To: design team
Subject: rail transfer cart, kick-off

We need a rail transfer cart for welding shops that move heavy machine frames between stands. It is a pair of vehicles: a traverser that runs along a pit, and a cart that rides on it and drives off at right angles onto branch tracks. Our buyer is an integrator who fits each pair to one customer's site and lays the track from our steel for one crossing. We expect to build 20 a year.

Ratings are 3.5 t on the cart and 4.3 t on the traverser. A frame's centre of gravity may lie 200 mm off the middle, in any direction.

The site gives us:
- both tracks in 15 kg/m light rail, 80 mm high, with 1,000 mm between the heads
- a pit 1,580 mm wide and at least 15 m long, with the branch rail heads 500 mm above the pit's
- stands that hold a frame's underside 820 mm above the branch rail heads, with a lane of 1.5 m between their legs
- 400 V three-phase at the end of the pit, 900 W for us; no supply at the branches, and nothing may lie across the shop floor
- a crane for 1.5 t, which must be able to lift each empty vehicle

The cart must pass under a waiting frame with 40 mm to spare, then lift it 50 mm clear. A full lift may take 15 s. Both vehicles must reach 17 m/min loaded. Plan for 30 transfers a shift, each with two branch runs of 10 m out and back, without a stop for energy.

The cart must never be able to drive into the open pit, and the traverser must not tip as the cart crosses its edge. If power or control is lost, everything stops and the load stays up. The safety functions must reach performance level d. A dead vehicle must still be movable by hand or by towing.

The shops are indoors, at 5 to 40 °C, with grinding dust and weld spatter.

---

**What the brief fixes**

The frame weighs 34.3 kN. I estimate the cart at 1.0 t and the traverser at 0.87 t, so 4.5 t rolls on the branch and about 5.4 t in the pit. I size for a load 250 mm off centre, which leaves room over the 200 mm asked. The hardest case is one loaded cart axle braking on the very end of the traverser's rails, with about 40 kN on it.

**1. Energy: a conductor bar in the pit, a battery on the cart**

A towed cable would lie in the pit where wheels and sensors pass, so the traverser takes 400 V from a four-pole bar on the pit wall. The cart can't have a cable across the floor. A transfer takes about 27 Wh: 1.1 kN over 40 m at 60% efficiency, plus two lift strokes. Thirty of them with 0.4 kWh for controls make 1.2 kWh. Four 12 V, 100 Ah blocks hold 4.8 kWh.

**2. Crossing the edge without tipping**

The deck rails end 169 mm outside the pit rails. The axle tips the traverser with 40 kN x 0.169 m = 6.8 kN m; its own 8.5 kN holds it with 8.5 x 0.52 = 4.4 kN m. Ballast would need almost 0.5 t, hauled on every trip. Instead, two lips on each outer beam run 3 mm under keepers on the pit walls. The far pair takes 2.4 kN m / 1.19 m = 2 kN.

**3. Lining up the rails**

A locking bolt would need its own drive and an accurate stop before it could enter. I use guide rollers on the four lips, running along the keepers' edges with 0.5 mm of play. Over 1,043 mm they hold yaw to 1 mrad. Two light beams 16 mm apart must both meet a 20 mm reflector, which sets the stop within 2 mm. The far rail ends are then at most 2 + 1.4 = 3.4 mm out of line, and the cart's flanges have 5 mm of play a side. The 8 mm rail gap lets a 150 mm wheel drop only 0.1 mm.

**4. Wheels on short axles**

A through axle would bend over the whole gauge. Each wheel instead has its own axle between two spherical roller bearings, and a cross shaft with universal joints carries torque only.
- Pit wheels are 250 mm. At 25 kN on a wheel and 157 mm between bearings, the 65 mm seat sees about 40 MPa with its keyway taken out.
- Cart wheels are 150 mm, to keep the cradle low. At 20 kN the 42 mm seat sees about 80 MPa.

Axles and wheels are 42CrMo4.

**5. Drives**

| | Travel | Cross |
|---|---|---|
| Needed: 1.5% rolling, 0.1 m/s² | 1.3 kN | 1.1 kN |
| Motor and ratio | 0.75 kW, 55:1 | 1 kW, 36:1 |
| Rated force | 2.1 kN | 2.7 kN |
| Grip at 0.15 on two wheels | 3.9 kN | 3.3 kN |
| Speed | 20 m/min | 19.6 m/min |

The travel brake gives 8 N m x 55 / 0.125 m = 3.5 kN and stops the traverser in about 85 mm. The cross brake can give 3.8 kN, more than the grip, so the cart may slide; it stops in about 73 mm. Station flags give 150 mm of warning. With the load away from the braked axle the wheels grip less and the stops lengthen, so they are to be tested against that distance.

**6. Lift: two cylinders push, four posts guide**

Frame and cradle together weigh 36.7 kN. Screw jacks at 30% efficiency would need 36.7 kN x 10 mm/s / 0.3 = 1.2 kW, and guides as well. Two 80 mm cylinders need 36.7 kN / 10,050 mm² = 3.7 MPa, from a 0.8 kW pack. A gear flow divider keeps them level within 1%, or 1.2 mm. Counterbalance valves on the cylinders, set at 75 bar, hold the load if a hose or the power fails.

An off-centre load bends each 70 mm post with 34.3 x 0.25 / 4 = 2.1 kN m, about 2.5 with braking. That is 75 MPa in the post and 4 MPa on the bronze bushes, whose middles are 213 mm apart. An M24 screw of grade 12.9 holds each post in its flange. With 265 kN left after settling, the 50 to 70 mm shoulder stays shut up to 265 x 0.0132 = 3.5 kN m.

**7. Frames**

At 20 a year, laser-cut S235 plate, welded, needs no tooling. The traverser has a box beam over each pair of wheels. Under each deck rail a 120 mm channel has its web in line with the rail; alone it would carry 20 kN at mid-span with 70 MPa. The deck between the rails is humped by 62 mm, because the control cabinet reaches above the flat deck.

**8. Never into the open pit**

A two-way safety radio link joins the carts. The traverser travels only with the cart aboard and braked, apart from a 10 mm/s creep that restores a lost docking beam. The cart crosses only with both docking beams on and the travel brake closed. Losing the link opens the main contactors of both vehicles. Each vehicle has two in series, because a single one that welds shut would keep its drive live; they close again only if their mirror contacts show that both had opened. What opens the cart's pair also cuts the supply of the pump contactor's coil and the lift valve's, so the lift stops too. Both brakes have hand releases, whose switches disable the drives.

**Making**

- Plates: laser cut; lugs, angles and small bars sawn from stock.
- Bearing seats: machined after welding, all in one setting, so that the axles line up. Lower welds lie flush in bevels where a box stands close to a wall.
- Pit wheels: sand cast, with drafted hollows between hub and rim, then turned. Cart wheels: turned from bar.
- Gears: 16MnCr5, hobbed, case hardened and ground.
- Cabinets: folded 2 mm sheet.
- Bought: gearmotors, hydraulics, bearings, slides, batteries, controls, rails.

**Assembly and service**

1. Weld the track steel; clip on the rails, which set 3 mm either way.
2. Weld, machine and paint the frames.
3. Build each wheel between its boxes on the bench, slide the travel gearmotor onto its axle, join the driven pairs, and bolt them up from below on dowels and shims.
4. In the traverser, fit the cabinet and then the hump; in the cart, the gearmotor, sleeves, cylinders and power pack.
5. Tighten posts into flanges on the bench, fit them to the cradle, lower it, turn the rod couplers into it, then add the stop washers. The cart's batteries, cabinet and deck box follow.
6. Dock the traverser square and only then weld the keepers. Fit the collector, and crane the cart aboard.

The cart's cabinet draws out 200 mm and the battery tray 380 mm; their cables lie in loops. The parking sensor's lead is looped too, so the hump lifts off.

**Check against the brief**

- 3.5 t on the cart: to be tested with a proof load. By calculation the cylinders pass, at 57 of 160 bar, and the posts, at 2.5 of 3.5 kN m. The axles' 40 and 80 MPa leave out the keyway's notch and side forces on the flanges, so their fatigue strength is still to be worked out.
- 4.3 t on the traverser: missed in one case. A fully loaded cart puts about 4.5 t on it. Until a proof load supports a higher rating, frames that go aboard the traverser are limited to 4.3 t less the cart's weighed mass, about 3.3 t. To take 3.5 t across, it must be rated and proof-loaded for 4.5 t, which its wheels and drive are already sized for.
- 200 mm off centre: met for the posts and the valves. The heavier cylinder then needs 57 bar. Such valves are set 30% above the load, so these are set at 75 bar (57 x 1.3 = 74); 70 would leave only 23%. Lowering takes 7 to 14 bar.
- Track, pit and levels: met at the crossing. It comes with 4.5 m of pit rail and 4.8 m of conductor bar, which the integrator must extend along the pit, and with 1.8 m of rail on each branch, to be extended to the stands.
- Stands: met; the pads are 765 mm above the branch rails when down and 885 up, so 55 mm under the frame and 65 mm clear.
- Lane: met, 1,311 mm over the lifting eyes.
- 17 m/min: met, 19.6 at the slower axis. Lift in 15 s: met, 12 s.
- 900 W: met, about 0.7 kW when loaded (1.3 kN x 0.33 m/s at 70% efficiency, plus 0.1 kW for brake and controls), as long as the inverter holds the acceleration to 0.1 m/s².
- 30 transfers: met by calculation, with a quarter of the charge. The cart has a charging socket; the charger is left to the integrator.
- Crane: met by estimated mass; to be weighed. Each vehicle has four lifting eyes. The traverser's stand on its deck over the inner beams, clear of the pit walls and 47 mm under the passing cart; without them its frame would have to be slung. Before a lift, the traverser must be moved clear of the keepers, which hold its lips down, and its collector taken off, which reaches under the conductor bar.
- Tipping: met by calculation, at a station with its keepers. Even one keeper alone would see only 2 kN x 0.12 m / 8,300 mm³ = 29 MPa, in S355.
- Open pit: missed as drawn. It rests on the interlock alone, which is still to be tested; there is no mechanical drop stop, so a cart pushed by hand is not protected. Each branch needs a stop at the pit's edge that rises by itself and that only the docked traverser holds down, and each end of the traverser's deck needs one that only a branch holds down; their strength is to be worked out for a loaded cart at full speed, and their room checked, since the parked cart overhangs one end of the deck and braces stand beside the rail ends.
- Stopping and holding the load on power loss: provided for by spring brakes and counterbalance valves; to be tested with the load off centre. Performance level d: missed as drawn, and still to be validated after the changes; neither the docking beams nor the station sensors are safety-rated. The traverser needs safety-rated sensors in those two places, read by the safety link; room in its cabinet, the link's inputs and whether the new docking pair still holds the 2 mm are to be checked.
- Moving a dead vehicle: provided for by the hand releases, with about 0.2 kN to push the cart empty and 0.9 kN loaded; forces to be tested.
- Dust, spatter and 5 to 40 °C: missed at one point, the rest to be tested. The cross drive's gears are open and need regular cleaning and grease. Grinding dust in that grease would wear them, so they also need a cover, which isn't in the model yet.

Two more weak spots. The rails are soft, weldable steel, and at 20 kN a cart wheel presses with about 575 MPa, so rail ends will roll out and need inspection. That stays open: before release the deck and branch rails need a harder grade, with clips or a proven weld where they are now simply welded. The traverser passes the branch rails with only 8 mm of nominal gap, so the pit track must be laid accurately.

The model that follows doesn't yet have the drop stops or the traverser's safety-rated sensors, and both hold up its release. So do the soft rails, the uncovered gears and the missing 4.5 t rating: under the 3.3 t limit a 3.5 t frame can't cross the pit.

design.py (build123d, millimetres) builds the pieces and their assembly, and ends with product, the parts list, where each made piece names the folder of its shop programs. Its other words: bodies: what moves as one, the first standing still; joins: how the copies of a body hold; joints: a tree, each at 0 in the pose drawn; lifts_off: kept on by its weight, or free to be pulled out; stops: copies that meet at the end of a range; couples: gears, screws, belts and cables; followers: pushed along until they touch; springs: their two ends; cables: drawn only; order: each copy with the way it comes from, and how far; show: about six seconds of the product at work; stands: false if it is held, hung or bolted down; mounted: what a wall, door or bench holds; carries: the load of its use; yearly: how many are made in a year; spec: the ratings, loads, sizes and flows of such a product; drives: what moves each axis; tools: tool points with their payload; unit: two parts of one bought reducer or screw. Part 1 of 6:

FILE: design.py
"""Rail transfer cart: a 4.3 t traverser in a pit, and on it a 3.5 t battery cart with a hydraulic cradle.

x runs across the pit and y along it. The track steel stands on z = 0; the site casts it in concrete,
and lays the pit's floor level with the rail heads, with a groove for the flanges.
"""

import math

from build123d import *


X, Y, Z = Vector(1, 0, 0), Vector(0, 1, 0), Vector(0, 0, 1)
UP = (Align.CENTER, Align.CENTER, Align.MIN)
DOWN = (Align.CENTER, Align.CENTER, Align.MAX)
SIDES = (1, -1)
CORNERS = [(sx, sy) for sy in SIDES for sx in SIDES]

# ---------------------------------------------------------------- standard sizes

PLATE, LIGHT_PLATE, SHEET = 10, 8, 2
CLEAR = {3: 3.4, 4: 4.5, 5: 5.5, 6: 6.6, 8: 9, 10: 11, 12: 13.5, 16: 17.5, 20: 22, 24: 26}  # ISO 273, medium
PITCH = {3: 0.5, 4: 0.7, 5: 0.8, 6: 1, 8: 1.25, 10: 1.5, 12: 1.75, 16: 2, 20: 2.5, 24: 3}
SUNK_HEAD = 2.24  # ISO 10642, times the thread
HEXAGON = {6: (10, 4), 8: (13, 5.3), 10: (16, 6.4), 12: (18, 7.5), 20: (30, 12.5)}  # ISO 4017: across flats, height
KEYS = {8: (7, 4, 3.3), 10: (8, 5, 3.3), 12: (8, 5, 3.3), 14: (9, 5.5, 3.8), 18: (11, 7, 4.4)}  # DIN 6885: height, depth in shaft, in hub
CIRCLIPS = {30: (28.6, 1.5), 40: (37.5, 1.75)}  # DIN 471: groove, thickness
CENTRE_DEEP, KEYWAY_CORNER = 6, 0.5
FACING = 2  # milled or turned off a seat once it is welded in
WELD_BEVEL, EDGE_BEVEL, SEAT_FILLET = 7, 3, 6  # at a bearing seat's lower edges: for a groove weld, to keep the cutter off a wall, and a fillet's leg
DOWEL, DOWEL_IN = (10, 24), 12  # ISO 2338, and how deep it is pressed in
JOINT, JOINT_DEEP, JOINT_KEY, JOINT_PLAY, SET_SCREW = (30, 58, 122), 40, (8, 36), 0.02, (8, 12)  # universal joint DIN 808: bore, outside, length
CROSS_SHAFT_D, CROSS_SHAFT_PLAY = 32, 2
PRESS, BUSH_PRESS, BEARING_FIT = 0.04, 0.09, 0.015  # over the bore: ground in ground, turned in turned, and k6
SENSOR_D, SENSOR_BODY = 18, 40  # inductive sensor M18 x 1
SENSOR_REACH = {"parking": 26, "station": 20, "lift": 15}  # from its lock nut to its face, as set
PANEL_HOLE, CONTACTS_DEEP = 22.5, 50  # IEC 60947-5-1 operators

# ---------------------------------------------------------------- track

RAIL_H, RAIL_HEAD, RAIL_FOOT, RAIL_WEB, RAIL_TOE = 80, 43, 80, 8, 7  # GB/T 11264 light rail, 15 kg/m
GAUGE = 1000
RAIL_AT = (GAUGE + RAIL_HEAD) / 2
FLANGE_PLAY, FLANGE_ANGLE, FLANGE_ROOT = 5, 20, 2  # a side; the cart's flanges pass a branch that is 6 out of line, and docking leaves 3.4 at most
PIT_FLANGE_PLAY = 2.5  # a side; the traverser runs closer, so that its deck passes the ends of the branch rails
PIT_RAIL_L = 4500  # takes the traverser clear of one station, in a pit of 15 m and more
BRANCH_RAIL_L = 1800  # takes the cart clear of the pit; the branches run on to the stands
DOCK_GAP = 8
SLEEPER_T, SLEEPER_W, SLEEPER_L = 10, 200, 1700  # in the concrete
SILL_W, SILL_L = 100, 5100  # in the concrete
LEG, LEG_WALL, CAP_L, CAP_W = 80, 4, 200, 170  # in the concrete
CLIP_AT, CLIP_IN, CLIP_H, CLIP_SET = 52, 50, 15, 3  # their slots set a rail 3 either way
STOP, STOP_H, STOP_AT = 60, 200, RAIL_AT - 15
BUFFER_D, BUFFER_L, BUFFER_Z, BUFFER_TAPPED = 63, 50, 160, 12  # a pair takes the loaded carts' 300 J at full speed
PIT_WALL = 790
BAR_X, BAR_Z, BAR_W, BAR_H, BAR_L = -720, 246, 80, 14, PIT_RAIL_L + 300
CONDUCTOR, GROOVE, SHOE, SHOE_AT = (10, 1.5), (8, 6), (7, 10, 70), 110
# Each shoe of the collector trails on a sprung arm of its own, and rocks and turns on that arm's head: it follows its groove 16 aside and 13 up or down. All
SWIVEL_AT, SWIVEL_PIN, SWIVEL_SEAT, SWIVEL_W, SWIVEL_SWING = 16, 8, (-74, -56), 14, 10
ARM_PIVOT, ARM_PIN, ARM_SQUARE, ARM_SWING, ARM_NOSE = -24, 4, 8, 8, 9
HEAD_TOP, HEAD_STEM, HEAD_SWING, SHOE_HOLDER = -14, 5, 15, 12
ARM_SPRING_AT, ARM_SPRING, ARM_SPRING_SEATS = 56, (10, 12), (-48, ARM_PIVOT - ARM_SQUARE / 2)
POLES_ACROSS = [s * x for s in SIDES for x in (12, 30)]  # three phases and earth
SMALL_ANGLE, SMALL_WALL, ARM_L, ARM_HOLE, BAR_POST_H = 40, 4, 100, 22, 300
ARM_SLOT_AT, ARM_SLOT = (PIT_WALL + BAR_X, ARM_HOLE), (15, 7)  # the plastic bar slides along it as it warms, its screws being only snug
SLEEPERS_Y = [s * y for y in (RAIL_AT, PIT_RAIL_L / 2, 1270) for s in SIDES]  # the sills first
FLAG_X, FLAG_L, FLAG_H = 58, 300, 60  # half its length is the warning; the loaded traverser stops in 84, the cart in 72
FLAG_FOOT = (80, 40, 40)  # in the concrete; it stands the pit's flag 20 above the floor, 5 under the sensors
STAND, CROSS_FLAG_Y, TIE, HOME_FLAG_T = 1550, 305, (60, 20), 20
KEEPER, KEEPER_LEAD, KEEPER_Z, KEEPER_GAP = (80, 25), (100, 10), 352, 3  # set on shims, with the deck rails in line with both branches
TARGET, REFLECTOR = (190, 40, 5), (20, 36, 2)  # for the docking sensor
PIT_TOP = SLEEPER_T + RAIL_H

# ---------------------------------------------------------------- traverser

TRAV_X, TRAV_Y, TRAV_TOP = 690, 665, PIT_TOP + 420
TRAV_UNDER = TRAV_TOP - PLATE
DECK_IN = 430
BEAM_IN, BEAM_OUT, BEAM_Y = 450, 600, 640
BEAM_DEEP, BEAM_WAIST, BEAM_KNEE, LEG_DEEP = 170, 280, 330, 380
# A loaded axle that brakes on the deck rails' ends, its load 250 off centre, tips the traverser with 6.8 kN m against 4.4 kN m of weight:
# at a station, lips on the outer beams lie under keepers on the pit's walls, and the far pair takes the 2 kN that remain
LIP, LIP_LEAD = (160, 90, 25), (5, 30)  # the ramps' drop and angle
# A roller on each lip runs along its keeper's edge. The four square the docked traverser within 1 mrad, wherever its flanges stood
ROLLER, ROLLER_STUD, ROLLER_NUT, ROLLER_X, ROLLER_PLAY = (26, 52, 24), (20, 40, 1.5), 10, 640, 0.5  # cam follower KR 52
KEEPER_AT = ROLLER_X + ROLLER[1] / 2 + ROLLER_PLAY
INNER_BEAM_T, OUTER_BEAM_T, SIDE_SKIRT_T = 20, 25, 20
END_X, END_WING, END_KNEE, END_FOOT, END_DEEP = 660, 78, 468, 320, 204
SIDE_SKIRT_Y, GUARD_SCREWS = 660, [(-545, 145), (-567, 145)]  # the skirts stand proud of the end plates
CHANNEL_H, CHANNEL_W, CHANNEL_T, CHANNEL_Y = 120, 55, 9, 205
HUMP_H, HUMP_TOP, HUMP_FOOT, HUMP_EDGE, HUMP_T, HUMP_R = 62, 403, 436, 478, 8, 8
HUMP_BOLTS_X, HUMP_BOLT_Y = (-540, 0, 540), 462
HUMP_EYES, HUMP_EYE = [(-s * 300, s * 350) for s in SIDES], 12  # tapped for lifting
TRAV_EYE_Y = 613  # between a deck rail and the deck's edge; the cart passes 47 above the eyes
BRACE_W, BRACE_T, BRACE_R, BRACE_HEEL, BRACE_KNEE, BRACE_RISE, BRACES_X = 60, 6, 8, 92, 50, 25, (-635, 0, 635)
BRACE_PAD = (90, 60, 5)
WINDOW_W, WINDOW_H, PANEL_Z, PANEL_RECESS, PANEL_DEEP = 430, 100, 375, 26, 108
PANEL_POST, PANEL_SCREW_X = 16, 202
BREAKER_X, BREAKER_W, BREAKER_H, BREAKER_SCREW, BREAKER_DEEP = -121, 54, 45, 36, 45
BREAKER_TERMINALS = 36  # above and below its middle, on its back
PANEL_DEVICES_X = [-36 + 70 * k for k in range(4)]  # stop button, red lamp, green lamp, selector
UPRIGHT, UPRIGHT_T, FRAME_X, SENSOR_BAR_W, SENSOR_BAR_Z = 45, 5, 345, 50, PIT_TOP + 45  # the sensors pass 25 over the pit's floor
UPRIGHT_HOLE, UPRIGHT_SCREWS_Z = 25, (380, 425)
STATION_SENSORS, SENSOR_PITCH = 11, 58
JUNCTION_X, JUNCTION_Z, JUNCTION_L, JUNCTION_H, JUNCTION_T, JUNCTION_PAD = 90, 345, 240, 40, 30, 10
BRACKET_W, BRACKET_L, BRACKET_T, BRACKET_Z, BEACON_IN, BEACON_SCREW = 110, 115, 6, 298, 60, 43
BEACONS, AERIALS, BEACON_FOOT = [(270, -1), (-130, 1)], [(-205, -1)], 11  # x, and which end
COLLECTOR_X, COLLECTOR_SCREWS_Z = -575, (160, 260)
SUPPLY_D, SUPPLY_Z, CABLE_CLIP_X, CABLE_CLIP_SCREW, CABLE_CLIP_T = 10, 305, -478, 15, 2
EARTH_AT, EARTH_LUG, LUG_RING, EARTH_WASHER = (-175, -30), (20, 3), (8.4, 14, 1.2), (6.4, 12, 1.6)  # the studs in the panel box, and where a lead leaves its lug
DOCK_Z, DOCK_X, DOCK_L, DOCK_SCREWS_X = 250, 540, 130, (555, 585)
RESISTOR_X, RESISTOR_Y, RESISTOR_Z, RESISTOR_SCREW, RESISTOR_PLATE, RESISTOR = 421, -619, 300, 18, (47, 86), (65, 30, 76)
TRAV_SHELF_Z, TRAV_SHELF_W = 330, 280
PARK_Y, PARK_GAP = 165, 4

# Pit wheels, each on a short axle between two bearings
PIT_WHEEL_D, PIT_FLANGE_H, PIT_FLANGE_T, PIT_TREAD, PIT_WHEELBASE = 250, 20, 20, 57.5, 960
PIT_HUB_D, PIT_HUB_AT, PIT_HUB_L, PIT_RIM_D, PIT_WEB = 100, 472, 78, 200, (20, 60)
PIT_WHEEL_BORE, PIT_COLLAR_D, PIT_COLLAR_AT, PIT_JOINT_AT, PIT_AXLE_PROUD = 65, 75, 456, 250, 3
PIT_BEARING, PIT_BEARING_AT, PIT_MIRROR = (50, 90, 23), 415, 505  # 22210; the outer bearing and its box mirror the inner ones
PIT_SEAL = (60, 80, 8)
PIT_BOX, PIT_BOX_AT, PIT_BOX_BOLT, PIT_DOWEL_AT = (130, 200, 40), 408, (16, 78, 26, 50), 57  # bolt: thread, place, counterbore and its depth
PIT_SEAT = (210, 45, 30 - FACING)
PIT_COVER_D, PIT_COVER_T, PIT_COVER_PCD = 124, 12, 107
PIT_SLEEVE_L, PIT_SLEEVE_BORE = 25, PIT_BEARING[0] - 0.03
PIT_KEYS = {"joint": (*JOINT_KEY, PIT_JOINT_AT - JOINT_DEEP / 2), "drive": (14, 56, 335), "wheel": (18, 63, 510)}  # width, length, place
AXLE_SLOT, SHIM_T = 110, 1
PIT_AXLE_Z = PIT_TOP + PIT_WHEEL_D / 2

# Travel gearmotor, in its own frame: x toward the motor, z inboard. All
GEARBOX_X, GEARBOX_W, GEARBOX_TILT, GEARBOX_HUB = 385, 100, 10, 68
OUTPUT_R, LAY_PINION_R, LAY_WHEEL_R, INPUT_R = 88, 11, 62, 9
LAY_AT = OUTPUT_R + LAY_PINION_R
MOTOR_AT = LAY_AT + LAY_WHEEL_R + INPUT_R
MOTOR_FLANGE_Z, MOTOR_END_Z, MOTOR_COWL_L, MOTOR_SHAFT = 125, 310, 80, 19  # IEC 80 B5: flange 200, bolt circle 165
ARM_SCREWS, ARM_EYE, ARM_BUSH, SPACER_D, SPACER_WALL = [(105, 25), (180, 25)], (240, 105), (12.5, 32, 14), 25, 6
BRAKE_D, BRAKE_L, ENCODER_L = 103, 43, 34
TRAVEL_RELEASE, CROSS_RELEASE, RELEASE_Z = (200, 150), (0, 104), 28  # the brakes' release levers, as turn and length: one points down and to the rear, the cart's up

# ---------------------------------------------------------------- upper cart, about the middle of its deck

CART_SHIFT = -35  # parked with its wheels centred on the traverser
CART_X, CART_Y, CART_CORNER = 700, 605, 25
CROSS_TOP = TRAV_TOP + RAIL_H
CART_TOP = CROSS_TOP + 370
CART_UNDER = CART_TOP - PLATE
SIDE_X, SIDE_OUT, SIDE_IN, SIDE_DEEP = 692, 595, 440, 334
WELL_X, WELL_Y = 180, 430
CROSS_X, CROSS_DEEP, CROSS_SLOT = 190, 310, (180, 250, 44)
SHELF_Z, CABINET_SHELF_X, BATTERY_END = 696, (-690, -420), 674
FLOOR_Z, FLOOR_T = 690, 4  # under the batteries and the cables' loops
CABLE_FLOOR_X, CABLE_FLOOR = -385, [(-20, 0), (262, 0), (305, 60)]  # it rises clear of a universal joint
END_FRAME_DEEP, DOOR_WINDOW, DOOR_CATCH = 315, (836, 250), (90, 12, 4)
DOOR_W, DOOR_H, DOOR_T, DOOR_VENT, DOOR_GAP, DOOR_SWING = 432, 308, 3, 12, 4, 180
DOOR_NOTCH = (DOOR_CATCH[0] / 2 + 5, DOOR_CATCH[1] + 3)  # from the cart's middle, and down from the deck
HINGE, HINGE_OUT, HINGES_DOWN, HINGE_SCREWS = (12, 80, 6, 3), 10, (60, 250), [(22, s * 25) for s in SIDES]  # barrel, length, pin, leaf
BOLT_Y, BOLT_DOWN, BOLT_D, BOLT_OUT, BOLT_THROW, BOLT_KNOB, BOLT_SCREWS = 25, 20, 8, 6.5, 14, -30, [(s * 10.5, -65) for s in SIDES]
EYE_X, EYE_Z, EYE_T, EYE_BASE, EYE_APEX, EYE_R, EYE_HOLE = 303, 860, 12, 90, 85, 24, 24
BATTERY, BATTERY_X, BATTERY_PITCH, BATTERY_POLE = (307, 169, 208), 480, 169, (120, 45)
POLE_H, POLE_TAPPED, LINK_T = 5, 12, 3
SOCKET, SOCKET_AT, SOCKET_SCREW = (48, 37, 16), (-655, 418), 9.5  # SB50 charging connector
TRAY_W, TRAY_L, TRAY_LIP, TRAY_T, TRAY_SCREWS, TRAY_Z, TRAY_HANDLE_Z = 326, 784, 35, 6, (130, 372), 702, 25
TRAY_SLIDE, TRAY_STROKE, TRAY_SLIDE_AT, TRAY_SLIDE_SCREWS = (460, 76, 19, 5), 380, (668, 735), (40, 160, 300, 420)  # length, height, depth, web
SLIDE_BAR, LEDGE = (50, 25), (40, 5)
STRAP_W, STRAP_T, STRAP_SCREW, STRAP_PAD, PAD_SQUEEZE = 40, 4, 372, 5, 1.5  # foam takes up the batteries' scatter on all sides
PAD_RUN, END_PAD_H, LIP_PAD_H = 660, 150, 20
LIFT_SEAT_T, LIFT_SEAT_Y, LIFT_RIB_H, PUMP_SHELF_Z, PUMP_SHELF_W = 20, 235, 100, 830, 300
PUMP_Y, PUMP_SCREW, DIVIDER_AT, DIVIDER_SCREW = -35, 41, (130, 70), 30
CART_AERIAL = (-130, 90)  # in the deck's open well
# Beside the cabinet, a handle pulls the cross brake open through a Bowden cable, so that a dead cart can be pushed off the hump or the gap. All
PULL_AT, PULL_BRACKET, PULL_THREAD, PULL_STROKE, PULL_TAIL, ABUTMENT_Z = (-610, 398, 860), (60, 40, 8), 12, 20, 50, 284

# Cart wheels, each on a short axle between two bearings
CART_WHEEL_D, CART_FLANGE_H, CART_FLANGE_T, CART_WHEELBASE = 150, 13, 12, 850
CART_HUB_AT, CART_HUB_L, CART_WHEEL_BORE, CART_COLLAR_D, CART_RECESS_D = 486, 59, 42, 50, 70
CART_BEARING, CART_BEARING_AT, CART_AXLE_ENDS = (30, 62, 20), 557, (442, 582)  # 22206
INNER_BEARING, INNER_BEARING_AT, INNER_FLOAT = (40, 80, 28), 447, 0.5  # BS2-2208-2RS
CART_SEAL = (35, 52, 7)
CART_BOX, CART_BOX_BOLT, CART_BOX_GAP, CART_DOWEL_AT = (100, 150, 37), (12, 58, 20, 48), 1, 37
INNER_BOX, INNER_BOX_HOLE = (*CART_BOX[:2], 34), 68
CART_SEAT, WHEEL_WINDOW = (200, 25 - FACING), (160, 478, 550)  # one plate carries both boxes, and the wheel stands through it
HUB_COVER_D, HUB_COVER_T, HUB_BOSS_D, HUB_BOSS_H = 92, 6, 45, 12
HUB_HOLE, HUB_NOSE, HUB_PCD = 65, 8, 76
MODULE, GEAR_TEETH, PINION_TEETH, GEAR_W, GEAR_AT, GEAR_BORE, BACKLASH = 3, 45, 25, 32, 402, 36, 0.4  # open gears, brushed with grease
CART_KEYS = {"joint": (*JOINT_KEY, GEAR_AT - JOINT_DEEP / 2), "drive": (10, 28, GEAR_AT + GEAR_W / 2), "wheel": (12, 45, 516)}
MESH = Vector(0.6, 0, 0.8)  # from the driven axle to its pinion
PLANETARY_RATIO, PLANETARY_SPIGOT, PLANETARY_PCD, PINION_BORE, PINION_KEY, PINION_OUT = 20, 95, 140, 25, 8, 20
PLANETARY_FLANGE, PLANETARY_SQUARE, PINION_WASHER, PINION_ROOM = 10, 120, (10.5, 28, 4), 34  # the washer is DIN 6340
MOTOR_PLATE_T, MOTOR_SEAT_D, MOTOR_PLATE_FOOT, MOTOR_PLATE_TIES = 20 - FACING, 168, [(-412, 732), (-317, 660)], [(-60, 130), (105, 130), (105, -60)]
CROSS_MOTOR_Z, CROSS_END_Z, CROSS_COWL_L = 140, 300, 52
CART_AXLE_Z = CROSS_TOP + CART_WHEEL_D / 2
CART_AXLES_X = [s * CART_WHEELBASE / 2 - CART_SHIFT for s in (-1, 1)]  # driven, idle
CART_BOX_AT = SIDE_OUT - PLATE - CART_BOX_GAP - CART_BOX[2]
PINION_AT = Vector(CART_AXLES_X[0], 0, CART_AXLE_Z) + MESH * (MODULE * (GEAR_TEETH + PINION_TEETH) / 2)

# Cabinets
CABINET, CABINET_X, CABINET_Z, LID_H, LID_GAP = (700, 274, 215), -525, 704, 17, 0.5
DECK_BOX, DECK_BOX_AT, DECK_BOX_CABLES, LOCK_IN = (346, 246, 173), (-351, 5), [(-145, y) for y in (91, 51, 11)], 43
MOUNT, DECK_MOUNT, DECK_MOUNT_Y, MOUNT_T = (630, 220), (240, 170), 26, 6
MOUNT_SCREWS, DECK_MOUNT_SCREWS = [(-180, -20), (112, 22)], [(-100, DECK_MOUNT_Y), (100, DECK_MOUNT_Y)]
LUG, LUG_T, LUG_HOLE = 30, 5, 18
ENTRY_Z, ENTRY_SLOT, ENTRY_WAYS, ENTRY_PITCH, CROSS_WAYS = 35, (128, 20), 6, 20, 11
CONTROLS_Z, GAUGE_HOLE, HANDLE_Z, HANDLE_SPAN = 88, 52.5, 44, 96
HANDLE_FEET = [(s * HANDLE_SPAN / 2, 0) for s in SIDES]
CONTROLS_X = {"disconnect": -85, "stop": -15, "selector": 42, "lamp": 98, "gauge": 164}
GUIDE, GUIDE_BOLTS, GROMMET_HOLE = (250, 30, 50, 5), [(x, 18) for x in (40, 210)], 20
DRAWER_SLIDE, DRAWER_STROKE, DRAWER_SLIDE_AT, DRAWER_SLIDE_SCREWS, DRAWER_SCREW = (260, 45, 12.7, 3.5), 200, (-670, 725), (35, 125, 215), 85
CROSS_SENSOR, CROSS_SENSOR_Z, CROSS_SENSOR_SCREWS = (40, 78), 601, (52, 68)  # square and high; its face is 10 over the flags
HANDSETS = [(-427, -408, 15), (-510, -240, 12)]

# Bought units in the cabinets: length, width, height, and where they stand on the mounting plates. All
UNITS = {"Terminal strip": (130, 42, 48), "Inverter": (140, 90, 125), "Line contactor": (45, 60, 70), "Control supply": (99, 82, 30),
         "Logic controller": (125, 85, 60), "Radio receiver": (110, 70, 50), "Brake rectifier": (50, 35, 25),
         "Motor controller": (160, 110, 60), "Battery contactor": (60, 55, 80), "Main fuse": (80, 35, 45), "Converter": (80, 60, 35),
         "Brake contactor": (45, 60, 70), "Safety link": (70, 45, 90), "Fuse block": (70, 45, 60)}
UNIT_EAR, UNIT_FOOT, UNIT_STEP = 7, 4, 12
TRAV_UNITS = [("Terminal strip", -80, -70), ("Terminal strip", 150, 70), ("Inverter", 228, -40), ("Line contactor", -275, -60), ("Control supply", -248, 55),
              ("Logic controller", -95, 40), ("Radio receiver", 72, -55), ("Brake rectifier", 25, 55), ("Brake contactor", 273, 70),
              ("Line contactor", -199, -60), ("Safety link", 55, 8)]
CART_UNITS = [("Terminal strip", -230, 70), ("Terminal strip", -70, 70), ("Motor controller", 215, 45), ("Battery contactor", -250, -58),
              ("Battery contactor", -250, 8), ("Main fuse", -80, 15), ("Converter", 255, -60), ("Fuse block", 65, 70),
              ("Battery contactor", -158, -50)]
DECK_UNITS = [("Logic controller", 0, 66), ("Radio receiver", -50, -20), ("Safety link", 70, -20)]

# ---------------------------------------------------------------- lift and cradle

STROKE = 120
POST_X, POST_Y, POST_D, POST_PLAY, POST_SPIGOT, POST_SCREW = 180, 515, 70, 0.1, (50, 4), 24
POST_SCREW_L, POST_WASHER, FLANGE_SCREW, FLANGE_SCREWS = 65, (25, 60, 8), 12, 6  # the washer is DIN 6340
SLEEVE_D, SLEEVE_BORE, SLEEVE_L, SLEEVE_PROUD, GREASE_HOLE = 100, 74, 260, 100, (6, 42)
# The guides let the cradle lean 3 mm a metre, which is 2 mm between the cylinders; the divider keeps them within 1.2
BUSH_D, BUSH_L, WIPER_L, BUSH_PLAY = 80, 40, 7, 0.8
COLLAR_D, COLLAR_T, COLLAR_PCD, COLLAR_PAD_D, COLLAR_PAD_T = 170, 15 - FACING, 138, 178, PLATE - FACING
SLEEVE_SEAT_Z, SLEEVE_SEAT_L = 810, 140
POST_FLANGE_D, POST_FLANGE_T, POST_FLANGE_PCD, POST_SEAT_D, POST_HEAD_HOLE = 130, 24, 100, 136, 64
STOP_WASHER_D, STOP_WASHER_T, LIFT_SENSOR_X, LIFT_OVERRUN = 114, 16, 170, 3  # the sensors see the washer at 3 mm, and not the sleeve at 10
CYLINDER_Y, CYLINDER_BORE, CYLINDER_D, CYLINDER_HEAD, CYLINDER_FLANGE, CYLINDER_PCD, ROD_D, ROD_TIP = 335, 80, 102, 125, (180, 25), 155, 45, 24
VALVE_REACH, VALVE_Z, VALVE_PORT = 103, 80, 12
ROD_THREAD, ROD_BOSS, COUPLER, COUPLER_TAPPED, BARREL_FOOT = 36, (60, 60, 30), (65, 42, 60), 24, -160  # coupler: diameter, height, across flats
SLEEVE_TOP = CART_TOP + SLEEVE_PROUD
BASE_Z = SLEEVE_TOP + POST_FLANGE_T
BASE_TOP = BASE_Z + PLATE
POST_L = SLEEVE_L + STROKE
SKIRT_X, SKIRT_OUT, SKIRT_IN, SKIRT_H, SKIRT_T, SKIRT_LIP = 260, 615, 250, 91, 5, 5
SPINE_X, SPINE_Y, SPINE_UNDER, SPINE_H = 155, 480, 95, 228  # heights above the skirts' bases
NOTCH_X, SEAT_T, PAD_W, PAD_T, WING_L, WING_H, WING_T = 42, 25, 110, 8, 171, 130, 6
PAD_HOLE, PAD_HOLE_X = 28, 125
INNER_PAD_SCREWS, OUTER_PAD_SCREWS = [(-34, -27), (-34, 27)], [(-45, 0), (50, -27), (50, 27)]
SPINE_TOP = BASE_TOP + SPINE_H
PAD_Z = SPINE_TOP + SEAT_T

TRAVEL = PIT_RAIL_L / 2 - BUFFER_L - BEAM_Y - PLATE
BRANCH_END = TRAV_X + DOCK_GAP + BRANCH_RAIL_L
CROSS = [s * (BRANCH_END - BUFFER_L - SIDE_X) - CART_SHIFT for s in (-1, 1)]
LEGS_X = (PIT_WALL + LEG / 2, BRANCH_END)
PARK_X = CART_SHIFT + CROSS_X + PLATE / 2
CROSS_SENSOR_X = CROSS_X - CROSS_SENSOR[0] / 2
CART_RUN = CABINET_Z + ENTRY_Z  # the height of the cart's cable runs
ROD_SHOULDER = BASE_Z - FACING - COUPLER[1] - CART_UNDER
LIFT_SENSORS_Z = [SLEEVE_TOP - POST_L - STOP_WASHER_T + LIFT_OVERRUN, SLEEVE_TOP - SLEEVE_L - LIFT_OVERRUN]


# ================================================================ sketches and features that many pieces share

def at(origin, z=Z, x=None):
    """A place whose z axis, and x axis if it matters, point the given ways."""
    return Plane(origin, x or (Y if abs(Vector(z).X) > 0.9 else X), z).location


def laid(point, x, y, thickness, side):
    """The place of a plate whose outline runs along x and y from the point, and whose thickness lies to the given side."""
    z = x.cross(y).normalized()
    return at(Vector(point) - z * (thickness if z.dot(side) < 0 else 0), z, x)


def upright(point, facing):
    return at(point, facing, Z.cross(facing))


def circle_of(diameter, count=4, start=45):
    return [(diameter / 2 * math.cos(a), diameter / 2 * math.sin(a)) for a in (math.radians(start + 360 * k / count) for k in range(count))]


def mirrored(half):
    """A closed outline from its right half."""
    return [*half, *((-x, y) for x, y in reversed(half))]


def holes(points, diameter):
    """Round holes in the open sketch."""
    with Locations(*points):
        Circle(diameter / 2, mode=Mode.SUBTRACT)


def round_bar(diameter, low, high, where=(0, 0), mode=Mode.ADD):
    """A cylinder along z in the open part."""
    with Locations((*where, low)):
        Cylinder(diameter / 2, high - low, align=UP, mode=mode)


def block(xs, ys, zs, mode=Mode.ADD):
    """A box between two values of each axis in the open part."""
    with Locations(tuple(sum(v) / 2 for v in (xs, ys, zs))):
        Box(*(abs(v[1] - v[0]) for v in (xs, ys, zs)), mode=mode)


def sunk_holes(points, top, thread):
    with Locations(*[(*p, top) for p in points]):
        CounterSinkHole(CLEAR[thread] / 2, SUNK_HEAD * thread / 2, counter_sink_angle=90)


def steps(start, *lands):
    """The outline of a shaft or bore from z = start: each land is (diameter, where it ends)."""
    ends = [start, *(z for _, z in lands)]
    return [(d / 2, z) for k, (d, _) in enumerate(lands) for z in ends[k:k + 2]]


def centre_holes(low, high):
    """For the tailstock and the grinder, at both ends of the open shaft."""
    with Locations((0, 0, low), at((0, 0, high), -Z)):
        Cone(CENTRE_DEEP * math.tan(math.radians(30)), 0, CENTRE_DEEP, align=UP, mode=Mode.SUBTRACT)


def half_section(outside, bore=None, edge=0.5):
    """Half the section of a turned piece, its outer corners broken. Both outlines run up z."""
    points = [*outside, *(reversed(bore) if bore else [(0, outside[-1][1]), (0, outside[0][1])])]
    broken = []
    for before, corner, after in zip([points[-1], *points], points, [*points[1:], points[0]]):
        here = Vector(corner)
        back, on = Vector(before) - here, Vector(after) - here
        size = min(edge, 0.45 * back.length, 0.45 * on.length)
        if corner[0] and size >= 0.2 and on.normalized().cross(back.normalized()).Z > 0.99:
            broken += [tuple(here + v.normalized() * size)[:2] for v in (back, on)]
        else:
            broken.append(corner)
    with BuildSketch(Plane.XZ, mode=Mode.PRIVATE) as section:
        Polygon(*broken, align=None)
    return section.sketch


def bent_section(line, thickness, radius, plane=Plane.XZ):
    """The section of a strip bent along its middle line."""
    points = [Vector(p) for p in line]
    normals = [Z.cross(b - a).normalized() for a, b in zip(points, points[1:])]
    mitres = [(a + b) / (1 + a.dot(b)) for a, b in zip([normals[0], *normals], [*normals, normals[-1]])]
    left, right = ([p + m * (s * thickness / 2) for p, m in zip(points, mitres)] for s in SIDES)
    with BuildSketch(plane, mode=Mode.PRIVATE) as section:
        Polygon(*right, *reversed(left), align=None)
        for k in range(1, len(points) - 1):
            inside, outside = (left, right) if normals[k - 1].cross(normals[k]).Z > 0 else (right, left)
            for corner, r in ((inside[k], radius), (outside[k], radius + thickness)):
                fillet(section.vertices().sort_by_distance(corner)[0], r)
    return section.sketch


def hub_keyway(width, bore, low, high):
    with BuildSketch(Plane.XY.offset(low), mode=Mode.PRIVATE) as keyway:
        RectangleRounded(bore / 2 + KEYS[width][2], width, KEYWAY_CORNER, align=(Align.MIN, Align.CENTER))
    extrude(keyway.sketch, amount=high - low, mode=Mode.SUBTRACT)


def shaft_keyway(key, diameter):
    """The sketch of a keyway's floor, on the +x side of a shaft."""
    width, length, place = key
    with BuildSketch(Plane((diameter / 2 - KEYS[width][1], 0, place), Z, X), mode=Mode.PRIVATE) as floor:
        SlotOverall(length, width)
    return floor.sketch


def flat_bar(length, width, thickness, drilled=(), diameter=0):
    """Sawn flat, along x about its middle, with holes through its thickness."""
    with BuildPart() as bar:
        with BuildSketch():
            Rectangle(length, width)
            if drilled:
                holes(drilled, diameter)
        extrude(amount=thickness)
    return bar.part


def angle_bar(length, width, height, wall, drilled=(), diameter=0):
    """Sawn angle from x = 0, its corner on the x axis, with holes through the leg that lies on z = 0."""
    with BuildPart() as bar:
        with BuildSketch(Plane.YZ):
            Polygon((0, 0), (width, 0), (width, wall), (wall, wall), (wall, height), (0, height), align=None)
        extrude(amount=length)
        for point in drilled:
            round_bar(diameter, 0, wall, point, Mode.SUBTRACT)
    return bar.part


def slot_grommet(slot, wall, lips):
    """A rubber rim for a slot in a wall that lies under z = 0, in the open part."""
    for low, high, lip in ((0, 3, lips[0]), (-wall, 0, 0), (-wall - 2, -wall, lips[1])):
        with BuildSketch(Plane.XY.offset(low), mode=Mode.PRIVATE) as rim:
            SlotOverall(slot[0] + lip, slot[1] + lip)
        extrude(rim.sketch, amount=high - low)


def folded_tray(length, width, height):
    """A floor on z = 0 with four walls folded up; the corners are relieved."""
    t, bend = SHEET, 2 * SHEET
    with BuildPart() as tray:
        for span, run, plane in ((length, width, Plane.XZ), (width, length, Plane.YZ)):
            wall = (span - t) / 2
            line = [(-wall, height), (-wall, t / 2), (wall, t / 2), (wall, height)]
            extrude(bent_section(line, t, t, plane), amount=run / 2 - bend, both=True)
        for s in SIDES:
            block((-length / 2, length / 2), (s * width / 2, s * (width / 2 - t)), (bend + t, height))
            block((s * length / 2, s * (length / 2 - t)), (t + 0.3 - width / 2, width / 2 - t - 0.3), (bend + t, height))
    return tray.part


# ================================================================ track steel

def clip_holes(along):
    return [(s * RAIL_AT + side * CLIP_AT, along) for s in SIDES for side in SIDES]


def make_sill():
    return flat_bar(SILL_L, SILL_W, SLEEPER_T, clip_holes(0), 10)


def make_sleeper():
    return flat_bar(SLEEPER_L, SLEEPER_W, SLEEPER_T, clip_holes(-CLIP_IN), 10)


def make_branch_leg():
    with BuildPart() as leg:
        with BuildSketch():
            RectangleRounded(LEG, LEG, 2 * LEG_WALL)
            RectangleRounded(LEG - 2 * LEG_WALL, LEG - 2 * LEG_WALL, LEG_WALL, mode=Mode.SUBTRACT)
        extrude(amount=TRAV_UNDER - SLEEPER_T)
    return leg.part


def make_leg_cap():
    with BuildPart() as cap:
        with BuildSketch():
            RectangleRounded(CAP_L, CAP_W, 5)
            holes([(-CLIP_IN - 10, s * CLIP_AT) for s in SIDES], 10)
            holes([(-20, 0)], 12)  # vents the leg
        extrude(amount=PLATE)
    return cap.part


def make_stop_post():
    return flat_bar(STOP_H, STOP, STOP, [(BUFFER_Z - STOP_H / 2, 0)], CLEAR[10])


def make_conductor_post():
    return angle_bar(BAR_POST_H, SMALL_ANGLE, SMALL_ANGLE, SMALL_WALL)


def make_conductor_arm():
    with BuildPart() as arm:
        add(angle_bar(ARM_L, SMALL_ANGLE, SMALL_ANGLE, SMALL_WALL))
        with BuildSketch(), Locations(ARM_SLOT_AT):
            SlotOverall(*ARM_SLOT, rotation=90)
        extrude(amount=SMALL_WALL, mode=Mode.SUBTRACT)
    return arm.part


def make_station_flag():
    return angle_bar(FLAG_L, SMALL_ANGLE, FLAG_H, UPRIGHT_T)


def make_flag_foot():
    return flat_bar(*FLAG_FOOT)


def make_docking_target():
    return flat_bar(*TARGET)


def make_keeper():
    """Its edge on y = 0 takes a guide roller, and a ramp at each end leads the roller in from where the flanges let it be."""
    (width, thickness), (run, lead) = KEEPER, KEEPER_LEAD
    reach, end = PIT_WALL - KEEPER_AT, width / 2 + run
    with BuildPart() as keeper:
        with BuildSketch():
            Polygon(*mirrored([(width / 2, 0), (end, lead), (end, lead + thickness), (LEG / 2, reach - thickness), (LEG / 2, reach)]), align=None)
        extrude(amount=thickness)
    return keeper.part


def make_branch_tie():
    return flat_bar(2 * RAIL_AT - RAIL_FOOT, *TIE)


# ================================================================ traverser frame; upright plates hang from their top edge

GEARBOX = at((GEARBOX_X, PIT_WHEELBASE / 2, PIT_AXLE_Z), -X, -Y) * Rot(0, 0, GEARBOX_TILT)
TORQUE_PIN = (GEARBOX * Pos(*ARM_EYE)).position


def side_beam(thickness, outer=False, torque_pin=False):
    axles, axle_z = [(s * PIT_WHEELBASE / 2, -LEG_DEEP) for s in SIDES], PIT_AXLE_Z - TRAV_UNDER + LEG_DEEP
    with BuildPart() as beam:
        with BuildSketch():
            Polygon(*mirrored([(BEAM_WAIST, -BEAM_DEEP), (BEAM_KNEE, -LEG_DEEP), (BEAM_Y, -LEG_DEEP), (BEAM_Y, 0)]), align=None)
            with Locations(*axles):
                if outer:  # takes a bearing box and its seat
                    Rectangle(PIT_SEAT[0] + 2, axle_z + PIT_BOX[0] / 2 + SHIM_T + PIT_SEAT[2], align=(Align.CENTER, Align.MIN), mode=Mode.SUBTRACT)
                else:
                    SlotCenterPoint((0, 0), (0, axle_z), AXLE_SLOT, mode=Mode.SUBTRACT)
            if torque_pin:
                holes([(TORQUE_PIN.Y, TORQUE_PIN.Z - TRAV_UNDER)], 12)
        extrude(amount=thickness)
    return beam.part


def make_drive_beam():
    return side_beam(INNER_BEAM_T, torque_pin=True)


def make_inner_beam():
    return side_beam(INNER_BEAM_T)


def make_outer_beam():
    return side_beam(OUTER_BEAM_T, outer=True)


LIP_ROLLER = (0, ROLLER_X - BEAM_OUT - LIP[1] / 2)


def make_keeper_lip():
    """Runs under a keeper on a ramp at each end, and carries the guide roller; y points away from the beam."""
    (length, width, thickness), (drop, angle) = LIP, LIP_LEAD
    run = drop / math.tan(math.radians(angle))
    with BuildPart() as lip:
        with BuildSketch(Plane.XZ):
            Polygon(*mirrored([(length / 2, 0), (length / 2, thickness - drop), (length / 2 - run, thickness)]), align=None)
        extrude(amount=width / 2, both=True)
        round_bar(ROLLER_STUD[0], 0, thickness, LIP_ROLLER, Mode.SUBTRACT)
    return lip.part


BEAM_FLANGE_W = BEAM_OUT - OUTER_BEAM_T - BEAM_IN - INNER_BEAM_T


def make_beam_flange():
    """Closes a pair of beams into a box between the wheels."""
    return flat_bar(2 * BEAM_WAIST, BEAM_FLANGE_W, OUTER_BEAM_T)


def make_cross_channel():
    with BuildPart() as channel:
        with BuildSketch(Plane.YZ):
            Rectangle(CHANNEL_H, CHANNEL_W, align=(Align.CENTER, Align.MIN))
            with Locations((0, CHANNEL_T)):
                Rectangle(CHANNEL_H - 2 * CHANNEL_T, CHANNEL_W, align=(Align.CENTER, Align.MIN), mode=Mode.SUBTRACT)
        extrude(amount=BEAM_IN, both=True)
    return channel.part


def make_rail_deck():
    with BuildPart() as deck:
        with BuildSketch():
            Rectangle(2 * TRAV_X, TRAV_Y - DECK_IN, align=(Align.CENTER, Align.MIN))
            holes([(x, HUMP_BOLT_Y - DECK_IN) for x in HUMP_BOLTS_X], 8)
        extrude(amount=PLATE)
    return deck.part


def make_side_skirt():
    crown = PLATE + HUMP_H - HUMP_T
    with BuildPart() as skirt:
        with BuildSketch():
            Polygon(*mirrored([(SIDE_SKIRT_Y, -END_WING), (SIDE_SKIRT_Y, 0), (DECK_IN - 2, 0), (DECK_IN - 2, PLATE + 2), (HUMP_TOP - 7, crown - 1)]), align=None)
        extrude(amount=SIDE_SKIRT_T)
    return skirt.part


def end_plate_outline():
    Polygon(*mirrored([(END_FOOT, -END_DEEP), (END_KNEE, -END_WING), (END_X, -END_WING), (END_X, 0)]), align=None)


def make_front_plate():
    with BuildPart() as plate:
        with BuildSketch():
            end_plate_outline()
            with Locations((0, PANEL_Z - TRAV_UNDER)):
                Rectangle(WINDOW_W, WINDOW_H, mode=Mode.SUBTRACT)
        extrude(amount=PLATE)
    return plate.part


UPRIGHT_SCREWS = [(s * (FRAME_X - UPRIGHT_HOLE), z - TRAV_UNDER) for s in SIDES for z in UPRIGHT_SCREWS_Z]


def make_rear_plate():
    with BuildPart() as plate:
        with BuildSketch():
            end_plate_outline()
            holes(UPRIGHT_SCREWS, 8)
        extrude(amount=PLATE)
    return plate.part


JUNCTION_SCREWS = [(s * (JUNCTION_L / 2 + 8), 0) for s in SIDES]


def make_junction_pad():
    return flat_bar(JUNCTION_L + 40, 25, JUNCTION_PAD, JUNCTION_SCREWS, 5)


def wheel_guard(tapped=(), thread=6):
    """Closes a wheel box under the end plate's wing; x runs outward from the box's inner face."""
    knee = END_KNEE - BEAM_IN
    drop = knee * (END_DEEP - END_WING) / (END_KNEE - END_FOOT)
    width = BEAM_OUT - BEAM_IN
    with BuildPart() as guard:
        with BuildSketch():
            Polygon((0, -LEG_DEEP), (width, -LEG_DEEP), (width, -END_WING), (knee, -END_WING), (0, -END_WING - drop), align=None)
            if tapped:
                holes([(abs(x) - BEAM_IN, z - TRAV_UNDER) for x, z in tapped], thread)
        extrude(amount=PLATE)
    return guard.part


def make_wheel_guard():
    return wheel_guard()


def make_tapped_guard():
    return wheel_guard(GUARD_SCREWS, 8)


def make_collector_guard():
    return wheel_guard([(COLLECTOR_X, z) for z in COLLECTOR_SCREWS_Z] + [(CABLE_CLIP_X, SUPPLY_Z - CABLE_CLIP_SCREW)])


def make_sensor_guard():
    return wheel_guard([(x, DOCK_Z) for x in DOCK_SCREWS_X])


HUMP_LINE = mirrored([(HUMP_EDGE, HUMP_T / 2 - HUMP_H), (HUMP_FOOT, HUMP_T / 2 - HUMP_H), (HUMP_TOP, -HUMP_T / 2)])


def make_deck_hump():
    with BuildPart() as hump:
        extrude(bent_section(HUMP_LINE, HUMP_T, HUMP_R, Plane.YZ), amount=TRAV_X, both=True)
        round_bar(SENSOR_D, -HUMP_T, 0, (PARK_X, PARK_Y), Mode.SUBTRACT)
        for point in [(x, s * HUMP_BOLT_Y) for x in HUMP_BOLTS_X for s in SIDES]:
            round_bar(CLEAR[8], -HUMP_H, HUMP_T - HUMP_H, point, Mode.SUBTRACT)
        for point in HUMP_EYES:
            round_bar(HUMP_EYE, -HUMP_T, 0, point, Mode.SUBTRACT)
    return hump.part


def make_home_flag():
    return flat_bar(FLAG_L, SMALL_ANGLE, HOME_FLAG_T)


BRACE_TIP = RAIL_WEB / 2 + BRACE_T / 2 * math.sin(math.radians(BRACE_RISE))
BRACE_LINE = [(BRACE_HEEL, BRACE_T / 2), (BRACE_KNEE, BRACE_T / 2), (BRACE_TIP, BRACE_T / 2 + (BRACE_KNEE - BRACE_TIP) * math.tan(math.radians(BRACE_RISE)))]


def make_rail_brace():
    with BuildPart() as brace:
        extrude(bent_section(BRACE_LINE, BRACE_T, BRACE_R), amount=BRACE_W / 2, both=True)
    return brace.part


def make_brace_pad():
    return flat_bar(*BRACE_PAD)


def make_traverser_shelf():
    with BuildPart() as shelf:
        with BuildSketch():
            Rectangle(2 * (BEAM_IN + INNER_BEAM_T), TRAV_SHELF_W)
            holes(MOUNT_SCREWS, CLEAR[6])
        extrude(amount=LIGHT_PLATE)
    return shelf.part


def sensor_upright(end):
    """It runs from the height of one end, and is screwed to the rear plate."""
    return angle_bar(TRAV_UNDER - SENSOR_BAR_Z, UPRIGHT, UPRIGHT, UPRIGHT_T, [(abs(z - end), UPRIGHT_HOLE) for z in UPRIGHT_SCREWS_Z], CLEAR[8])


def make_sensor_upright():
    return sensor_upright(TRAV_UNDER)


def make_left_upright():
    return sensor_upright(SENSOR_BAR_Z)


SENSORS_X = [(k - (STATION_SENSORS - 1) / 2) * SENSOR_PITCH for k in range(STATION_SENSORS)]


def make_sensor_bar():
    return flat_bar(2 * FRAME_X, SENSOR_BAR_W, PLATE, [(x, 0) for x in SENSORS_X], SENSOR_D)


def make_beacon_bracket():
    with BuildPart() as bracket:
        with BuildSketch() as outline:
            Rectangle(BRACKET_W, BRACKET_L, align=(Align.CENTER, Align.MIN))
            fillet(outline.vertices().group_by(Axis.Y)[-1], 20)
            holes([(s * BEACON_SCREW, BEACON_IN) for s in SIDES], 4)
        extrude(amount=BRACKET_T)
    return bracket.part


def make_resistor_bracket():
    with BuildPart() as bracket:
        with BuildSketch():
            Rectangle(*RESISTOR_PLATE, align=(Align.MAX, Align.CENTER))
            holes([(RESISTOR_X - BEAM_IN, s * RESISTOR_SCREW) for s in SIDES], CLEAR[6])
        extrude(amount=BRACKET_T)
    return bracket.part


PANEL_ENTRY = (TRAV_UNITS[0][1], TRAV_SHELF_Z + ENTRY_Z - PANEL_Z)


def make_panel_box():
    with BuildPart() as box:
        add(folded_tray(WINDOW_W + 4 * SHEET, WINDOW_H + 4 * SHEET, PANEL_DEEP))
        with BuildSketch(), Locations(PANEL_ENTRY):
            SlotOverall(*ENTRY_SLOT)
        extrude(amount=SHEET, mode=Mode.SUBTRACT)
    return box.part


PANEL_POST_L = PANEL_DEEP - PANEL_RECESS - 2 * SHEET


def make_panel_post():
    with BuildPart() as post:
        Box(PANEL_POST, PANEL_POST, PANEL_POST_L, align=DOWN)
        Hole(3, depth=15)
    return post.part


def make_control_panel():
    with BuildPart() as panel:
        with BuildSketch():
            RectangleRounded(WINDOW_W - 2, WINDOW_H - 2, 2)
            with Locations((BREAKER_X, 0)):
                Rectangle(BREAKER_W + 1, BREAKER_H + 1, mode=Mode.SUBTRACT)
            holes([(BREAKER_X + s * BREAKER_SCREW, 0) for s in SIDES], CLEAR[4])
            holes([(x, 0) for x in PANEL_DEVICES_X], PANEL_HOLE)
            holes([(s * PANEL_SCREW_X, 0) for s in SIDES], CLEAR[6])
        extrude(amount=SHEET)
    return panel.part

# ================================================================ wheels and their axles: z runs outward along the axle, keys and the top lie toward +x

def bearing_box(size, bolt, dowel_at, lands):
    """A block about its bore, bolted and dowelled up to its seat; lands are the bore's (diameter, where it ends)."""
    height, width, thickness = size
    thread, place, counterbore, sunk = bolt
    with BuildPart() as box:
        Box(height, width, thickness, align=UP)
        for (diameter, high), low in zip(lands, [0, *(z for _, z in lands)]):
            round_bar(diameter, low, high, mode=Mode.SUBTRACT)
        mouths = box.edges().filter_by(GeomType.CIRCLE).group_by(Axis.Z)
        chamfer(mouths[0] + mouths[-1], BORE_LEAD)
        with Locations(*[at((-height / 2, s * place, thickness / 2), -X) for s in SIDES]):
            CounterBoreHole(CLEAR[thread] / 2, counterbore / 2, sunk)
        with Locations(at((height / 2, dowel_at, thickness / 2), X)):
            Hole(DOWEL[0] / 2, depth=DOWEL_IN + 1)
    return box.part


PIT_BEARING_END = PIT_BEARING_AT + PIT_BEARING[2]
NIPPLE_AT = PIT_BEARING_AT + PIT_BEARING[2] / 2 - PIT_BOX_AT
PIT_BOX_LANDS = [(PIT_BEARING[1], PIT_BEARING_END - PIT_BOX_AT), (PIT_SEAL[1], PIT_BOX[2])]
CART_BOX_LANDS = [(CART_SEAL[1], CART_BEARING_AT - CART_BOX_AT), (CART_BEARING[1], CART_BOX[2])]
INNER_BOX_LANDS = [(INNER_BEARING[1], INNER_BEARING[2] + INNER_FLOAT), (INNER_BOX_HOLE, INNER_BOX[2])]
BORE_LEAD, PIT_COVER_TAPPED, NIPPLE_TAPPED = 0.5, 17, 9


def make_pit_bearing_box():
    with BuildPart() as box:
        add(bearing_box(PIT_BOX, PIT_BOX_BOLT, PIT_DOWEL_AT, PIT_BOX_LANDS))
        for point in circle_of(PIT_COVER_PCD):
            round_bar(8, 0, PIT_COVER_TAPPED, point, Mode.SUBTRACT)
        with Locations(at((-PIT_BOX[0] / 2, 0, NIPPLE_AT), -X)):
            Hole(4, depth=NIPPLE_TAPPED)
            Hole(3.5, depth=PIT_BOX[0] / 2)
    return box.part


def make_cart_bearing_box():
    return bearing_box(CART_BOX, CART_BOX_BOLT, CART_DOWEL_AT, CART_BOX_LANDS)


def make_cart_inner_box():
    return bearing_box(INNER_BOX, CART_BOX_BOLT, CART_DOWEL_AT, INNER_BOX_LANDS)


PIT_BOX_MIDDLE, PIT_SEAT_MIDDLE = PIT_BOX_AT + PIT_BOX[2] / 2, BEAM_IN - PIT_SEAT[1] / 2
CART_BOX_MIDDLES = [INNER_BEARING_AT + INNER_BOX[2] / 2, CART_BOX_AT + CART_BOX[2] / 2]
SIDE_BOX_W, SIDE_BOX_Y = SIDE_OUT - SIDE_IN - 2 * PLATE, (SIDE_OUT + SIDE_IN) / 2


def seat_holes(bolt, dowel_at, rows):
    """For each box on a seat, its two bolts; and its dowel."""
    return [(s * bolt[1], y) for y in rows for s in SIDES], [(dowel_at, y) for y in rows]


PIT_SEAT_HOLES = seat_holes(PIT_BOX_BOLT, PIT_DOWEL_AT, [PIT_BOX_MIDDLE - PIT_SEAT_MIDDLE])
CART_SEAT_HOLES = seat_holes(CART_BOX_BOLT, CART_DOWEL_AT, [y - SIDE_BOX_Y for y in CART_BOX_MIDDLES])


SEAT_BEVELS = {"pit": {1: WELD_BEVEL}, "cart": {1: WELD_BEVEL, -1: EDGE_BEVEL}}  # by the sense of y that the edge lies in


def bearing_seat(size, thread, places, bevels, window=None):
    """Its underside and its holes are machined in the welded frame, all seats in one setting. A box stands close to the wall
    at +y, so the lower weld there fills a bevel and is faced flush with the seat; the upper one is a fillet."""
    bolts, dowels = places
    with BuildPart() as seat:
        with BuildSketch():
            Rectangle(*size[:2])
            holes(bolts, thread)
            holes(dowels, DOWEL[0])
            if window:
                length, low, high = window
                with Locations((0, (low + high) / 2 - SIDE_BOX_Y)):
                    RectangleRounded(length, high - low, 5, mode=Mode.SUBTRACT)
        extrude(amount=size[2])
        for side, bevel in bevels.items():
            chamfer(seat.edges().filter_by(Axis.X).group_by(Axis.Z)[0].sort_by(Axis.Y, reverse=side > 0)[0], bevel)
    return seat.part


def make_pit_bearing_seat():
    return bearing_seat(PIT_SEAT, PIT_BOX_BOLT[0], PIT_SEAT_HOLES, SEAT_BEVELS["pit"])


def make_cart_bearing_seat():
    return bearing_seat((CART_SEAT[0], SIDE_BOX_W, CART_SEAT[1]), CART_BOX_BOLT[0], CART_SEAT_HOLES, SEAT_BEVELS["cart"], WHEEL_WINDOW)


def shim(size, bolt, dowel_at):
    with BuildPart() as leaf:
        with BuildSketch():
            RectangleRounded(size[1], size[2] - 2, 2)
            holes([(s * bolt[1], 0) for s in SIDES], CLEAR[bolt[0]])
            holes([(dowel_at, 0)], DOWEL[0] + 1)
        extrude(amount=SHIM_T)
    return leaf.part


def make_pit_shim():
    return shim(PIT_BOX, PIT_BOX_BOLT, PIT_DOWEL_AT)


def make_cart_shim():
    return shim(INNER_BOX, CART_BOX_BOLT, CART_DOWEL_AT)


def make_pit_bearing_cover():
    nose = PIT_COVER_T + PIT_BEARING_AT - PIT_BOX_AT - 0.3
    with BuildPart() as cover:
        outside = steps(0, (PIT_COVER_D, PIT_COVER_T), (PIT_BEARING[1] - 0.06, nose))
        revolve(half_section(outside, steps(0, (PIT_SEAL[1], PIT_SEAL[2]), (PIT_SEAL[0] + 6, PIT_COVER_T + 1), (PIT_SEAL[1], nose))), Axis.Z)
        for point in circle_of(PIT_COVER_PCD):
            round_bar(CLEAR[8], 0, PIT_COVER_T, point, Mode.SUBTRACT)
    return cover.part


def make_hub_cover():
    """Closes the hole in the side plate through which the bearing's cap is prised off to grease it."""
    with BuildPart() as cover:
        outside = steps(-HUB_NOSE, (HUB_HOLE - 1, 0), (HUB_COVER_D, HUB_COVER_T), (HUB_BOSS_D, HUB_COVER_T + HUB_BOSS_H))
        revolve(half_section(outside, edge=1), Axis.Z)
        sunk_holes(circle_of(HUB_PCD), HUB_COVER_T, 4)  # the heads lie flush, under the paint
    return cover.part


def axle(outline, keyways, grooves=()):
    """The outline is where it begins, then its lands; each keyway is (key, diameter), and each groove (journal, where it begins)."""
    with BuildPart() as shaft:
        revolve(half_section(steps(*outline), edge=1), Axis.Z)
        centre_holes(outline[0], outline[-1][1])
        for journal, z in grooves:
            with BuildSketch(Plane.XY.offset(z)):
                Circle(journal / 2 + 1)
                holes([(0, 0)], CIRCLIPS[journal][0])
            extrude(amount=CIRCLIPS[journal][1] + 0.1, mode=Mode.SUBTRACT)
        for key, diameter in keyways:
            extrude(shaft_keyway(key, diameter), amount=10, mode=Mode.SUBTRACT)
    return shaft.part


JOINT_SEAT, PIT_JOURNAL = JOINT[0] - JOINT_PLAY, PIT_BEARING[0] + BEARING_FIT
PIT_LANDS = [(PIT_JOURNAL, PIT_BEARING_END), (PIT_SEAL[0], PIT_COLLAR_AT), (PIT_COLLAR_D, PIT_HUB_AT), (PIT_WHEEL_BORE + PRESS, PIT_HUB_AT + PIT_HUB_L),
             (PIT_SEAL[0], 2 * PIT_MIRROR - PIT_BEARING_END), (PIT_JOURNAL, 2 * PIT_MIRROR - PIT_BEARING_AT + PIT_AXLE_PROUD)]
PIT_IDLE_AXLE = [PIT_BEARING_AT - PIT_AXLE_PROUD, *PIT_LANDS], [(PIT_KEYS["wheel"], PIT_WHEEL_BORE)]
PIT_DRIVE_AXLE = [PIT_JOINT_AT - JOINT_DEEP, (JOINT_SEAT, PIT_JOINT_AT), *PIT_LANDS], [(PIT_KEYS["joint"], JOINT[0]), (PIT_KEYS["drive"], PIT_BEARING[0]), *PIT_IDLE_AXLE[1]]

CART_LANDS = [(INNER_BEARING[0] + BEARING_FIT, INNER_BEARING_AT + INNER_BEARING[2]), (CART_COLLAR_D, CART_HUB_AT), (CART_WHEEL_BORE + PRESS, CART_HUB_AT + CART_HUB_L),
              (CART_SEAL[0], CART_BEARING_AT), (CART_BEARING[0] + BEARING_FIT, CART_AXLE_ENDS[1])]
CART_GROOVES = [(INNER_BEARING[0], INNER_BEARING_AT - CIRCLIPS[INNER_BEARING[0]][1] - 0.1), (CART_BEARING[0], CART_BEARING_AT + CART_BEARING[2])]
CART_IDLE_AXLE = [CART_AXLE_ENDS[0], *CART_LANDS], [(CART_KEYS["wheel"], CART_WHEEL_BORE)], CART_GROOVES
CART_DRIVE_AXLE = ([GEAR_AT - JOINT_DEEP, (JOINT_SEAT, GEAR_AT), (GEAR_BORE + PRESS, GEAR_AT + GEAR_W), *CART_LANDS],
                   [(CART_KEYS["joint"], JOINT[0]), (CART_KEYS["drive"], GEAR_BORE), *CART_IDLE_AXLE[1]], CART_GROOVES)


def make_pit_idle_axle():
    return axle(*PIT_IDLE_AXLE)


def make_pit_drive_axle():
    """Both driven wheels have it, and one of them the gearbox."""
    return axle(*PIT_DRIVE_AXLE)


def make_cart_idle_axle():
    return axle(*CART_IDLE_AXLE)


def make_cart_drive_axle():
    """Both driven wheels have it, and one of them the gear."""
    return axle(*CART_DRIVE_AXLE)


def cross_key(joint_at):
    """In each end of the cross shaft between two universal joints, whose outer faces stand at joint_at."""
    return (*JOINT_KEY, joint_at - JOINT[2] + JOINT_DEEP / 2 - CROSS_SHAFT_PLAY)
